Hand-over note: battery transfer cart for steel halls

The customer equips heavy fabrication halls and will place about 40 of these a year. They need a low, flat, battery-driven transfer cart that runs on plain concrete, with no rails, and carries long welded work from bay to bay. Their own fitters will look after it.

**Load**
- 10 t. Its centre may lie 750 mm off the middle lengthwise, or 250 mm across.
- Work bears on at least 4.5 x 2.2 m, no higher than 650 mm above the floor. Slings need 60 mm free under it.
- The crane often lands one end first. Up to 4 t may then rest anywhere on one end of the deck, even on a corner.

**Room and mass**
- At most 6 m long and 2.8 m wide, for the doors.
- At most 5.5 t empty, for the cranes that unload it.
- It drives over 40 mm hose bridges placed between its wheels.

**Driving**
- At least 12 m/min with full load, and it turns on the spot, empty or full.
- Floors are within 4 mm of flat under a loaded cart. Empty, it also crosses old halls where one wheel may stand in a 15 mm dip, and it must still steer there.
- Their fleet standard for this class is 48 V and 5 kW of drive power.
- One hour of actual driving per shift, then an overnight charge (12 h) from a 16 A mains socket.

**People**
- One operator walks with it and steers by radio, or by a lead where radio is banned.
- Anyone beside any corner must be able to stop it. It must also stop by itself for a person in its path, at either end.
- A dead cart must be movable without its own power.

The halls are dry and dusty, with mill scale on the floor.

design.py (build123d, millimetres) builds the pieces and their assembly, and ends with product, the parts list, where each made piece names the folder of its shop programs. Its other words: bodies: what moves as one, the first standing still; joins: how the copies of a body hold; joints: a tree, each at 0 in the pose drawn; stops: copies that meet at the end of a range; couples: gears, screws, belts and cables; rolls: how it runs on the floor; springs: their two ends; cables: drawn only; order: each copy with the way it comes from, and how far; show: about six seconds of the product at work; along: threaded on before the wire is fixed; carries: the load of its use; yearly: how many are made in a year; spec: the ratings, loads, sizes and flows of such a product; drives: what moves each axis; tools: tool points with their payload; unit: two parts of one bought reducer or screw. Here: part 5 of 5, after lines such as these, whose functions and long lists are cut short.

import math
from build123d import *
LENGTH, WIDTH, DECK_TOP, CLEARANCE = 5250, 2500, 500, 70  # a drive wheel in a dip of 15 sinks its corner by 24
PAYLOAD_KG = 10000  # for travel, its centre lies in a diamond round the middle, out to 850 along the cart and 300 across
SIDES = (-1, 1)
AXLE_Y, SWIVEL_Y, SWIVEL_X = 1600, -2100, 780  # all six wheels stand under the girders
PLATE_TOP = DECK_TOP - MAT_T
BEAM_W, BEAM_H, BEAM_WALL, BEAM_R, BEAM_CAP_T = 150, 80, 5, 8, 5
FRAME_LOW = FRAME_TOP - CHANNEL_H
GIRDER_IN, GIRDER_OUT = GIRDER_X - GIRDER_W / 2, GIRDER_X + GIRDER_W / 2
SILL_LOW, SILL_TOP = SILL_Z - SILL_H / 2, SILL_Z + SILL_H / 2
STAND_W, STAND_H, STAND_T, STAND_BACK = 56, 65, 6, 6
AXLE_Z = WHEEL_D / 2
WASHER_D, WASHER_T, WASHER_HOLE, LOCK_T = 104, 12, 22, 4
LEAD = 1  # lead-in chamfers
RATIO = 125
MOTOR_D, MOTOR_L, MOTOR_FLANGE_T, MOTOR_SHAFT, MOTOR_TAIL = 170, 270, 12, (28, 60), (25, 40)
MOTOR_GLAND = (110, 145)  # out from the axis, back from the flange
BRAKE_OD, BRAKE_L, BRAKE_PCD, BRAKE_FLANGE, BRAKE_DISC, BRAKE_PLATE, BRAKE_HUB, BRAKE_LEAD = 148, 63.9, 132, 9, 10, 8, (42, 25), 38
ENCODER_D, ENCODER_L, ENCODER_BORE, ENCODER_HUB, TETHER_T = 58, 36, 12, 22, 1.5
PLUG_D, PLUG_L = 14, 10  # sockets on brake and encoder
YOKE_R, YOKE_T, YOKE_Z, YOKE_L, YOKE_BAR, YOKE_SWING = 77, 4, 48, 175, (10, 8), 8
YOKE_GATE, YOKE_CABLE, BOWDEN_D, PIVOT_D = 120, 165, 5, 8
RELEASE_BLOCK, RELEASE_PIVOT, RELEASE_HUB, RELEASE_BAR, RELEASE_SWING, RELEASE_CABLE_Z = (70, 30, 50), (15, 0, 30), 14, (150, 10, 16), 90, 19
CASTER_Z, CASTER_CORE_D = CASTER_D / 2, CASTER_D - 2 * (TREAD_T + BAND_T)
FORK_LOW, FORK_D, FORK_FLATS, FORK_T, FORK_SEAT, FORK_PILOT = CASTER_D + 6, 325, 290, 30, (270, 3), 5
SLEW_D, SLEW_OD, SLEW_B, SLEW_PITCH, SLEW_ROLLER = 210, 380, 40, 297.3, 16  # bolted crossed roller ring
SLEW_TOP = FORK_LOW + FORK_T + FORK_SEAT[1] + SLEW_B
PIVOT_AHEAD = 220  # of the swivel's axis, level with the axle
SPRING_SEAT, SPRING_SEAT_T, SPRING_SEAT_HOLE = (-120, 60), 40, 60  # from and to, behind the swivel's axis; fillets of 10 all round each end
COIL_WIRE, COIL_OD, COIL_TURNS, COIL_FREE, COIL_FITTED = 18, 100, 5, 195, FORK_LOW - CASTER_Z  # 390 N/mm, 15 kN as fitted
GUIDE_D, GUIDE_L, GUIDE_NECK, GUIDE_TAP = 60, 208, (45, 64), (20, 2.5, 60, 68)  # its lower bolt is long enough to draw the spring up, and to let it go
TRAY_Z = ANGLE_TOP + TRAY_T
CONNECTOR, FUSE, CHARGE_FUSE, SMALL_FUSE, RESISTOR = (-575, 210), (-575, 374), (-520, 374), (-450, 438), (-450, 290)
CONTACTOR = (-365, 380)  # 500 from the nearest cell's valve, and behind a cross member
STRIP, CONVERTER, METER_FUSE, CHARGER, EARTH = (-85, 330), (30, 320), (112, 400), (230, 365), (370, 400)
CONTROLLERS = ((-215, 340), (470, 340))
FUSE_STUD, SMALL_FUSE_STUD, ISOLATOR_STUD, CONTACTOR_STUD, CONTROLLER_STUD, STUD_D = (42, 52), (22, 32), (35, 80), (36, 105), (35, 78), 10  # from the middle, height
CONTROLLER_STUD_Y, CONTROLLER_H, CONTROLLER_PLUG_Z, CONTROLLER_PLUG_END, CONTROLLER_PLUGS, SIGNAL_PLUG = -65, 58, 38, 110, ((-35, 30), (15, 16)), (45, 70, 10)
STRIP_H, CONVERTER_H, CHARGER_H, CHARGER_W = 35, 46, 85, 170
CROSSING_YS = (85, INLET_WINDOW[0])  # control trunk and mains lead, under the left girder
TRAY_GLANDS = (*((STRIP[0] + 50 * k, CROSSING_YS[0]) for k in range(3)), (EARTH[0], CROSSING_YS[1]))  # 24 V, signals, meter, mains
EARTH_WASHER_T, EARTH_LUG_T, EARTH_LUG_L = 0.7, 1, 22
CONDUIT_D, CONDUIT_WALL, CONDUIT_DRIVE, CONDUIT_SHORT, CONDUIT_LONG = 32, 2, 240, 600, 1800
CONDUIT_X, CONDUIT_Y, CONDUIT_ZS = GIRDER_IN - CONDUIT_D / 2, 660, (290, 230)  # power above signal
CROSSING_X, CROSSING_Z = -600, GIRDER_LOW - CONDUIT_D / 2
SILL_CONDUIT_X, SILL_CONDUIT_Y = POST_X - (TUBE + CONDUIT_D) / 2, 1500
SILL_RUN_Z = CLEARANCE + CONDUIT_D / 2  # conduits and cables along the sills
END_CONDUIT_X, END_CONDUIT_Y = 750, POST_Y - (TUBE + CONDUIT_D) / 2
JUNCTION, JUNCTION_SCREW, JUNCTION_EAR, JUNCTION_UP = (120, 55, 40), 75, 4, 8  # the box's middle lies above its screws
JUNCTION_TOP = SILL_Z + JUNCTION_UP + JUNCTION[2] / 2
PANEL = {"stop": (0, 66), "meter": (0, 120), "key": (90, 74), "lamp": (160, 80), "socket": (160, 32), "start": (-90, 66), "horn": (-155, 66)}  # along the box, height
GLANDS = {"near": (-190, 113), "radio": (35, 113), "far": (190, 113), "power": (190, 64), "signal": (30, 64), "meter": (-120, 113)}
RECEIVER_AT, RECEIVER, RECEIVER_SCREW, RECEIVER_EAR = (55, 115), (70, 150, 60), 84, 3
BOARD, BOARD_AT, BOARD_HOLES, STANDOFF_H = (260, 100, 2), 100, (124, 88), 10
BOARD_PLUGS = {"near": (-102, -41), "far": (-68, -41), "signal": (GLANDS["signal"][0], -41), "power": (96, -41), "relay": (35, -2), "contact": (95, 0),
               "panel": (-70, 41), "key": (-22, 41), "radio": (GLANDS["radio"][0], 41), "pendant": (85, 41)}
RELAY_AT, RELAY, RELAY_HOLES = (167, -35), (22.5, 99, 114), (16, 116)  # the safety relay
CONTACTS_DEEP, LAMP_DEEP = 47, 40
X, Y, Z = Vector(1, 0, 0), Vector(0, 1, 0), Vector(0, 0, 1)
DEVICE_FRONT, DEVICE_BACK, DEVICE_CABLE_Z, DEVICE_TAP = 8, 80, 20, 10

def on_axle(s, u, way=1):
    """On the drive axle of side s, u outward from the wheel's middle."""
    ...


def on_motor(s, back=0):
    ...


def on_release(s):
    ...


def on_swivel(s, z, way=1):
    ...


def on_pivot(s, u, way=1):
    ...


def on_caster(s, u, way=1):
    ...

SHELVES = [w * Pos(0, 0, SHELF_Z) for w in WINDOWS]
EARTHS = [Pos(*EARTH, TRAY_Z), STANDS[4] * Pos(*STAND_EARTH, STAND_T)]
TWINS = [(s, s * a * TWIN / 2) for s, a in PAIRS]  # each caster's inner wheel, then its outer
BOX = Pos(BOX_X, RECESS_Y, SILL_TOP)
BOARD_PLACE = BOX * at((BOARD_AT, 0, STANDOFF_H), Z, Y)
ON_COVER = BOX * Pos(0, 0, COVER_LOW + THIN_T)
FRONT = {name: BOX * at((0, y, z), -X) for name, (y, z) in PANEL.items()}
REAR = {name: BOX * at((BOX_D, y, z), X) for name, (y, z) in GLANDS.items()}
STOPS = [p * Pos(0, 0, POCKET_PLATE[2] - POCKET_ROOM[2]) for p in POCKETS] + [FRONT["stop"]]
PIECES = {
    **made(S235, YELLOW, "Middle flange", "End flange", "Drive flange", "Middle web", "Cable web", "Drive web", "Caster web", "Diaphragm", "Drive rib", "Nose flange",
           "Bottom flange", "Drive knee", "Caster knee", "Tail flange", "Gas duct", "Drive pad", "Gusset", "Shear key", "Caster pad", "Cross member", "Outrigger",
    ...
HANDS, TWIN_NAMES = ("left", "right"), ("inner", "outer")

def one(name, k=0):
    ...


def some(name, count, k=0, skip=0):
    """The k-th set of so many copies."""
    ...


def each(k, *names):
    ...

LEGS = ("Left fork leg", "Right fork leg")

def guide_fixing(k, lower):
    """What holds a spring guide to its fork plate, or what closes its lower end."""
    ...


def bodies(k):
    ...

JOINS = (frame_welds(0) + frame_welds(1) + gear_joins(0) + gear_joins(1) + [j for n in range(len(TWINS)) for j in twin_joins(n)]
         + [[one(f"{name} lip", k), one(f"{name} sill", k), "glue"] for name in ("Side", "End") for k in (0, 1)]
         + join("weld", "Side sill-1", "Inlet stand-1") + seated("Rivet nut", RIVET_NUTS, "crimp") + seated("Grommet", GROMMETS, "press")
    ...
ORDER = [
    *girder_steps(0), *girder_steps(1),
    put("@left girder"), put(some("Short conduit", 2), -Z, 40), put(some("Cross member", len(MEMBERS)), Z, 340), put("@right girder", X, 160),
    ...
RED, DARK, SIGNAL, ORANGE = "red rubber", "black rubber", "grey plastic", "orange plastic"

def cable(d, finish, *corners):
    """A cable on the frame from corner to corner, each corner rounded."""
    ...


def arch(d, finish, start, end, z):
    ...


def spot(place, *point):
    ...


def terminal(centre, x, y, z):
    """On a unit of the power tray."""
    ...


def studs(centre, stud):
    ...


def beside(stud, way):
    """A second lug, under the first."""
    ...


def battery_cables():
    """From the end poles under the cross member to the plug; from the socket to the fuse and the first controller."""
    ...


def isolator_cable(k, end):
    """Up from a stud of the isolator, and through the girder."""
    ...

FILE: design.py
def tray_cables():
    strip = lambda y: terminal(STRIP, 0, y, STRIP_H)
    feed, back = (terminal(CONVERTER, s * 25, 65, CONVERTER_H) for s in SIDES)
    charge, charge_back, interlock = (terminal(CHARGER, x, y, z) for x, y, z in ((-30, -100, 45), (50, -60, CHARGER_H), (-50, -60, CHARGER_H)))
    coil, earth = terminal(CONTACTOR, 30, 0, 30), terminal(CHARGER, CHARGER_W / 2, EARTH[1] - CHARGER[1], 35)
    lug_z, floor = TRAY_Z + EARTH_WASHER_T + 2.5, TRAY_Z + 4
    second, left, right = beside(CONTACTOR_OUT, -Y), beside(MINUS[0], -Y), beside(MINUS[1], -Y)
    tap, low, high, bypass = beside(CONTACTOR_IN, -X), beside(MINUS[0], X), beside(MINUS[1], X), beside(CONTACTOR_OUT, -X)
    (small_in, small_out), (slow_out, slow_in) = studs(SMALL_FUSE, SMALL_FUSE_STUD), studs(RESISTOR, SMALL_FUSE_STUD)
    charge_out, charge_in = studs(CHARGE_FUSE, FUSE_STUD)
    fused, slow = beside(charge_out, -Y), [Vector(p) + Vector(-2.5, 0, -2) for p in (small_out, slow_in)]
    return [
        isolator_cable(0, FUSE_OUT), isolator_cable(1, CONTACTOR_IN), arch(12, RED, CONTACTOR_OUT, PLUS[0], 400),
        cable(12, RED, second, (second.X, 210, second.Z), (-270, 210, 400), (*PLUS[1][:2], 400), PLUS[1]),
        cable(12, DARK, left, (left.X, 215, left.Z), (right.X, 215, right.Z), right),
        cable(5, RED, tap, (*small_in[:2], tap.Z), small_in),
        cable(5, RED, small_out, (*small_out[:2], 305), (feed[0], small_out[1], 305), (*feed[:2], 305), feed),
        cable(4, RED, slow[0], slow[0] - X * 25, slow[1] - X * 25, slow[1]),
        cable(4, RED, slow_out, (*slow_out[:2], bypass.Z), (slow_out[0], bypass.Y, bypass.Z), bypass),
        cable(5, DARK, low, (back[0], low.Y, low.Z), (*back[:2], low.Z), back),
        cable(7, RED, beside(FUSE_OUT, X), beside(charge_in, -X)),
        cable(7, RED, fused, (fused.X, 260, fused.Z), (fused.X, 200, floor), (fused.X, 150, floor), (charge[0], 150, floor), (charge[0], 195, floor), (charge[0], 240, charge[2]), charge),
        cable(7, DARK, charge_back, (*charge_back[:2], 355), (570, charge_back[1] + 20, 355), (570, high.Y, high.Z), high),
        arch(6, SIGNAL, terminal(CONVERTER, 0, -65, CONVERTER_H), strip(-35), 330), arch(5, SIGNAL, interlock, strip(5), 365),
        cable(5, SIGNAL, coil, (-305, *coil[1:]), (-305, coil[1], 350), (*strip(-15)[:2], 350), strip(-15)),
        *(arch(6, SIGNAL, terminal(c, *SIGNAL_PLUG[:2], CONTROLLER_H + SIGNAL_PLUG[2]), strip(y), z) for c, y, z in zip(CONTROLLERS, (50, 25), (340, 400))),
        cable(4, "green plastic", earth, (earth[0] + 16, *earth[1:]), (earth[0] + 16, EARTH[1], lug_z), (EARTH[0] - EARTH_LUG_L, EARTH[1], lug_z))]


def meter_cables():
    """Plus through the meter's own fuse and minus from the battery lead's stud meet on the strip; a two-core lead takes them straight to the meter."""
    tap, minus = Vector(studs(SMALL_FUSE, SMALL_FUSE_STUD)[1]) + Vector(0, 2.5, -2), beside(MINUS[0], -X)
    fuse_out, fuse_in = studs(METER_FUSE, SMALL_FUSE_STUD)
    plus_way, minus_way, pair = (terminal(STRIP, x, y, STRIP_H) for x, y in ((14, -60), (-14, -60), (14, -88)))
    gland, meter = spot(REAR["meter"], 0, 0, 0), spot(BOX, LAMP_DEEP, PANEL["meter"][0] - 5, PANEL["meter"][1] + 5)
    hole, (y, z), riser = TRAY_GLANDS[2], (CROSSING_YS[0] - 7.5, CROSSING_Z - 3), LANE_X - 15
    top, lane, behind = 293, 20 - GIRDER_OUT, meter[0] + 30  # over the tray; under the girder, inboard of the bearers; behind the meter
    return [
        cable(4, RED, tap, (tap.X, 485, tap.Z), (tap.X + 60, 485, 312), (fuse_in[0], 485, 312), (*fuse_in[:2], 312), fuse_in),
        arch(3, RED, fuse_out, plus_way, 300),
        cable(3, DARK, minus, minus - X * 15, (minus.X - 15, minus.Y, 345), (minus.X, minus.Y - 25, 345), (*minus_way[:2], 345), minus_way),
        cable(7, SIGNAL, pair, (*pair[:2], top), (hole[0], 190, top), (*hole, top), (*hole, z), (hole[0] - 40, y - 4, z), (-200, y - 4, z), (-260, y, z),
              (-GIRDER_OUT, y, z), (lane, y - 80, z), (lane, gland[1] + 100, z), (riser, gland[1], z), (riser, *gland[1:]), (gland[0] - 20, *gland[1:]),
              (gland[0] - 50, gland[1], meter[2]), (behind, gland[1], meter[2]), (behind, *meter[1:]), meter)]


def drive_cables(k):
    s, (power_z, signal_z) = SIDES[k], CONDUIT_ZS
    x, end = s * CONDUIT_X, CONDUIT_Y + CONDUIT_DRIVE
    motor_plug, encoder_plug = (terminal(CONTROLLERS[k], u, CONTROLLER_PLUG_END, CONTROLLER_PLUG_Z) for u, _ in CONTROLLER_PLUGS)
    brake_plug = terminal(STRIP, s * 10, 80, STRIP_H)
    motor = spot(on_motor(s), MOTOR_GLAND[0], 0, MOTOR_GLAND[1])
    brake = spot(on_motor(s, MOTOR_L), BRAKE_OD / 2 + PLUG_L, 0, BRAKE_LEAD)
    encoder = spot(on_motor(s, MOTOR_L + BRAKE_L), ENCODER_D / 2 + PLUG_L, 0, ENCODER_L / 2)
    over, under = signal_z + 6, signal_z - 6
    return [
        cable(18, ORANGE, motor_plug, (motor_plug[0], 575, motor_plug[2]), (x, 575, power_z), (x, end + 50, power_z), (motor[0], motor[1] - 60, AXLE_Z), motor),
        cable(6, SIGNAL, encoder_plug, (encoder_plug[0], 515, encoder_plug[2]), (encoder_plug[0], 555, over), (encoder_plug[0], 600, over), (x, 600, over),
              (x, end + 25, over), (s * 595, *encoder[1:]), encoder),
        cable(6, DARK, brake_plug, (*brake_plug[:2], 325), (brake_plug[0], 570, 325), (brake_plug[0], 625, under), (x, 625, under), (x, end + 70, under),
              (s * 605, *brake[1:]), brake)]


def release_cables(k):
    """The Bowden cable, clipped under the cross members, and the lead of the lever's switch."""
    s, under = SIDES[k], FRAME_LOW - BOWDEN_D / 2 - 1
    hub = spot(on_release(s), RELEASE_PIVOT[0] - math.sqrt(RELEASE_HUB ** 2 - (RELEASE_PIVOT[2] - RELEASE_CABLE_Z) ** 2), 0, RELEASE_CABLE_Z)
    yoke = spot(on_motor(s, MOTOR_L), -YOKE_CABLE, 0, YOKE_Z - YOKE_BAR[1] / 2)
    bowden = cable(BOWDEN_D, DARK, hub, (s * 395, *hub[1:]), (s * 255, 2190, under), (s * 255, 1400, under), (yoke[0], 1180, yoke[2]), yoke)
    bowden["through"][0][0], bowden["through"][-1][0] = f"{HANDS[k]} lever", f"{HANDS[k]} yoke"
    switch, entry = spot(on_release(s), 0, -s * RELEASE_BLOCK[1] / 2, 25), (s * 15, END_CONDUIT_Y - 5, JUNCTION_TOP)
    return [bowden, cable(5, "yellow plastic", switch, (switch[0], 2440, switch[2]), (switch[0], entry[1], under), (*entry[:2], under), entry)]


def board_plug(name, along=0):
    x, y = BOARD_PLUGS[name]
    return spot(BOARD_PLACE, x + along, y, BOARD[2] + (12 if name in ("power", "contact") else 9))


def into_box(name, rise=0):
    """From behind the box, through its gland and down to its plug."""
    (_, y, z), plug = spot(REAR[name], 0, 0, 0), board_plug(name)
    return [(LANE_X, y, z), (plug[0], y, z), *[(plug[0], plug[1], z + rise)] * (abs(plug[1] - y) > 1), plug]


def end_cables(k):
    e = SIDES[k]
    y, half = e * END_CONDUIT_Y, JUNCTION[0] / 2
    cables = [cable(11, SIGNAL, (-half, y + 3 * e, SILL_RUN_Z), (-SILL_CONDUIT_X, y + 3 * e, SILL_RUN_Z), (-SILL_CONDUIT_X, e * 520, SILL_RUN_Z),
                    (LANE_X, e * 450, SILL_TOP + GLANDS["near"][1]), *into_box(("near", "far")[k], 20 * k))]
    for s in SIDES:
        stop = spot(STOPS[2 * (s > 0) + k], 0, 0, -CONTACTS_DEEP)
        cables.append(cable(6, "yellow plastic", (s * half, y - 8 * e, SILL_RUN_Z), (s * 1110, y - 8 * e, SILL_RUN_Z), (s * 1110, *stop[1:]), stop))
    for shelf in (SHELVES[k], SHELVES[2 + k]):
        start = spot(shelf, DEVICE_BACK, 0, DEVICE_CABLE_Z)
        entry, lane = (math.copysign(35, start[0]), y - 20 * e, JUNCTION_TOP), start[1] - 40 * e
        cables.append(cable(5, DARK, start, (start[0], lane, start[2]), (entry[0], lane, start[2]), (*entry[:2], 135), entry))
    return cables


def box_cables():
    cables, pins = [], ("horn", "start", "stop", "meter", "lamp")
    for n, name in enumerate(PANEL):
        x, y, z = spot(FRONT[name], 0, 0, -(LAMP_DEEP if name in ("lamp", "meter", "socket") else CONTACTS_DEEP))
        plug = board_plug("panel", 7 * (pins.index(name) - 2)) if name in pins else board_plug("key" if name == "key" else "pendant")
        cables.append(cable(4, SIGNAL, (x, y, z), (plug[0] + 15 + 3 * n, y, z), (*plug[:2], 130), plug))
    receiver = spot(ON_COVER, RECEIVER_AT[0] + RECEIVER[0] / 2, RECEIVER_AT[1], RECEIVER[2] / 2)
    gland, *inside = into_box("power")
    loops, contacts = spot(BOX, RELAY_AT[0] - RELAY[0] / 2, 0, 80), spot(BOX, RELAY_AT[0], RELAY_AT[1] + RELAY[1] / 2, 90)
    loop_plug, contact_plug = board_plug("relay"), board_plug("contact")
    supply, signals, plug = terminal(STRIP, 0, -75, STRIP_H), terminal(STRIP, 12, -45, STRIP_H), board_plug("signal")
    inlet, mains = spot(SHELVES[4], DEVICE_BACK, 0, DEVICE_CABLE_Z), terminal(CHARGER, 45, CROSSING_YS[1] - CHARGER[1], CHARGER_H)
    (first, second, _, last), over, under = TRAY_GLANDS, CROSSING_Z + 5, CROSSING_Z - 8
    lane = LANE_X - 10  # the signal cable passes outboard of the bearer
    return cables + [
        cable(7, SIGNAL, loops, (loop_plug[0], *loops[1:]), (loop_plug[0], loop_plug[1] + 20, loops[2] - 20), loop_plug),
        cable(6, RED, contacts, (contacts[0], contact_plug[1], contacts[2]), (*contact_plug[:2], contacts[2]), contact_plug),
        cable(7, DARK, receiver, (LANE_X, *receiver[1:]), *into_box("radio")),
        cable(11, SIGNAL, supply, (*supply[:2], 335), (*first, 335), (*first, over), (LANE_X + 20, first[1], over), (LANE_X - 30, *gland[1:]), *inside),
        cable(7, SIGNAL, signals, (*signals[:2], 335), (*second, 335), (*second, under), (lane, second[1], under), (lane, plug[1], gland[2]), (*plug[:2], gland[2]), plug),
        cable(9, DARK, inlet, (-1100, *inlet[1:]), (-1020, inlet[1], CROSSING_Z), (*last, CROSSING_Z), (*last, 370), (*mains[:2], 370), mains),
        cable(4, "green plastic", spot(EARTHS[1], -EARTH_LUG_L, 0, EARTH_WASHER_T + 2.5), spot(EARTHS[1], -45, 0, EARTH_WASHER_T + 2.5), spot(EARTHS[1], -45, 0, 105),
              spot(SHELVES[4], STAND_BACK + STAND_T + 105, -15, 12), spot(SHELVES[4], DEVICE_BACK, -15, 12))]


LANE_X = -GIRDER_OUT - 10
(FUSE_IN, FUSE_OUT), (CONTACTOR_OUT, CONTACTOR_IN) = studs(FUSE, FUSE_STUD), studs(CONTACTOR, CONTACTOR_STUD)
PLUS, MINUS = ([terminal(c, s * CONTROLLER_STUD[0], CONTROLLER_STUD_Y, CONTROLLER_STUD[1]) for c in CONTROLLERS] for s in SIDES)

# ================================================================ axes
MOTOR_NM, MOTOR_RPM, REDUCER_YIELD = 15.9, 1500, 0.94
WHEEL_NM = round(MOTOR_NM * RATIO * REDUCER_YIELD, -1)
PAYLOAD_N = PAYLOAD_KG * 9.81
DROP_STOP = Vector(PIVOT_AHEAD + WASHER_D / 2 - LEAD, GUIDE_L - COIL_FITTED)  # the washer's far edge, behind and below the pivot
DROP = round(math.degrees(math.atan2(DROP_STOP.Y, DROP_STOP.X) - math.asin(SPRING_SEAT_T / DROP_STOP.length)), 2)


def joints(k):
    s, hand = SIDES[k], HANDS[k]
    hinge = lambda name, on, moves, place, axis: {"name": f"{hand} {name}", "type": "hinge", "on": on, "moves": f"{hand} {moves}", "at": list(place.position), "axis": list(axis)}
    return [hinge("drive", "frame", "drive wheel", on_axle(s, 0), X), hinge("motor", "frame", "rotor", on_motor(s), s * Y),
            {**hinge("release", "frame", "lever", on_release(s) * Pos(*RELEASE_PIVOT), s * Y), "range": [0, RELEASE_SWING], "holds_by": each(k, "Release base", "Release lever")},
            {**hinge("brake yoke", "frame", "yoke", on_motor(s, MOTOR_L + YOKE_Z), -s * Z), "range": [0, YOKE_SWING]},
            hinge("swivel", "frame", "fork", on_swivel(s, SLEW_TOP - SLEW_B / 2), Z),
            {**hinge("suspension", f"{hand} fork", "swing", on_pivot(s, 0), -X), "range": [0, DROP], "holds_by": "load"},
            *(hinge(f"{twin} caster", f"{hand} swing", f"{twin} wheel", on_caster(*TWINS[n]), X) for n, twin in enumerate(TWIN_NAMES, 2 * k))]


product = {
    "name": "Battery trackless transfer cart, 10 t",
    "yearly": 40,

    "pieces": PIECES,
    "bodies": {"frame": ["Middle flange-1"], **bodies(0), **bodies(1)},
    "joins": JOINS,
    "joints": [*joints(0), *joints(1)],
    "springs": [{"copy": one("Caster spring", k), "from": [f"{hand} swing", [s * SWIVEL_X, SWIVEL_Y, CASTER_Z]], "to": [f"{hand} fork", [s * SWIVEL_X, SWIVEL_Y, FORK_LOW]]}
                for k, (s, hand) in enumerate(zip(SIDES, HANDS))],
    "stops": [{"joint": f"{hand} suspension", "at": angle, "between": [one("Spring seat", k), stop]}
              for k, hand in enumerate(HANDS) for angle, stop in ((0, one(LEGS[0], k)), (DROP, guide_fixing(k, 1)[0]))]
    + [{"joint": f"{hand} release", "at": angle, "between": each(k, "Release lever", "Release base")} for k, hand in enumerate(HANDS) for angle in (0, RELEASE_SWING)],
    "couples": [{"follows": f"{hand} motor", "drive": f"{hand} drive", "ratio": RATIO, "between": each(k, "Reducer input", "Reducer output"), "unit": True}
                for k, hand in enumerate(HANDS)]
    + [{"follows": f"{hand} brake yoke", "drive": f"{hand} release", "ratio": YOKE_SWING / RELEASE_SWING, "cable": True}
       for k, hand in enumerate(HANDS)],
    "drives": [{"joint": f"{hand} drive", "by": each(k, "Motor stator", "Motor rotor"), "rated": WHEEL_NM, "peak": 2 * WHEEL_NM, "speed": 6 * MOTOR_RPM / RATIO, "brake": True}
               for k, hand in enumerate(HANDS)],
    "rolls": {"along": [0, -1, 0], "wheels": [[f"{hand} drive", one("Drive tread", k)] for k, hand in enumerate(HANDS)]
              + [[f"{hand} {twin} caster", one("Caster tread", n)] for k, hand in enumerate(HANDS) for n, twin in enumerate(TWIN_NAMES, 2 * k)]},
    # The load lies across all four beams; the tool point is its middle, named on one of them
    "tools": [{"on": "Load beam-2", "at": [0, 0, PLATE_TOP + BEAM_H], "payload_kg": PAYLOAD_KG}],
    "carries": [{"on": some("Load beam", 4), "newtons": PAYLOAD_N}],
    # 48 V: 24 cells, 275 Ah -> battery plug -> fuse 250 A -> isolator -> contactor -> two controllers, on 50 mm2 (120 A rated, 240 A at the start); minus from the plug to the controllers.
    #   A resistor of 100 ohm, fed from the 10 A fuse, bridges the contactor: it fills the controllers' capacitors with 0.5 A at most before the contactor closes.
    #   Each controller feeds its motor on 3 x 16 mm2 (60 A, 120 A peak) and reads its encoder on a screened cable, which also carries the encoder's 5 V.
    #   Charge meter, 20 mA: 10 A fuse -> its own fuse of 1 A -> strip -> two-core lead -> meter -> strip -> battery minus. Neither core meets the board or the 24 V side.
    # 24 V, 10 A: fuse 10 A behind the isolator -> converter -> terminal strip -> control trunk -> control board. The board makes its own 5 V.
    #   The key feeds either the radio or the pendant, and with them the board's logic, the sensors and the safety relay.
    #   Board outputs, by the control trunk and the strip: contactor coil 0.5 A and two brakes of 1.7 A.
    #   By the signal cable and the strip: enable, speed and direction for each controller, their fault line, the contactor's mirror contact and the charger's interlock.
    #   By the near and far trunks and their junction boxes: an alarm of 0.2 A, an obstacle sensor and two stop buttons at each end, and the release levers' switches.
    #   By leads of their own: safety relay, radio receiver, pendant socket, key, start and horn buttons, lamp, and the meter's volt-free contact.
    #   That contact opens at 20 % of charge; the microcontroller then sounds both alarms and keeps to slow speed.
    #   The pendant, which has a stop button, and the radio's hand set are loose accessories
    # Stop: two loops run from the safety relay through panel stop, four corner stops, release levers, the pendant's stop (or its socket's cap) and the radio's stop relays,
    #   which the key bridges in its pendant position. A break, a short between the loops or to a rail, or the charger's interlock drops the relay.
    #   One of its contacts feeds the contactor's coil and both brakes, another enables the controllers. It resets by the start button, only once the contactor has opened.
    #   The microcontroller steers, slows the drive wheels in every turn so that no corner outruns 15 m/min (2.7 in a spin, 5.1 round one standing wheel), stops for obstacles, reads the relay's output back and waits 5 s for the precharge
    # Mains, 16 A: inlet -> three-core lead -> charger. Earth goes from the inlet to the frame, and from the charger to the tray, each on a screw of its own.
    #   The charger's 35 A go on 10 mm2, through a 50 A fuse beside the main one, to the battery side of the isolator.
    "cables": battery_cables() + tray_cables() + meter_cables() + [c for k in (0, 1) for c in drive_cables(k) + release_cables(k) + end_cables(k)] + box_cables(),
    "order": ORDER,
    "show": [{"move": {"roll": 1500}, "seconds": 2.5}, {"move": {"left swivel": 180, "right swivel": 180}, "seconds": 1}, {"move": {"roll": 0}, "seconds": 2.5}],
    "spec": {"size": [WIDTH, LENGTH, PLATE_TOP + BEAM_H], "grams": 4800000, "volts": 48, "watts": 5000},
}
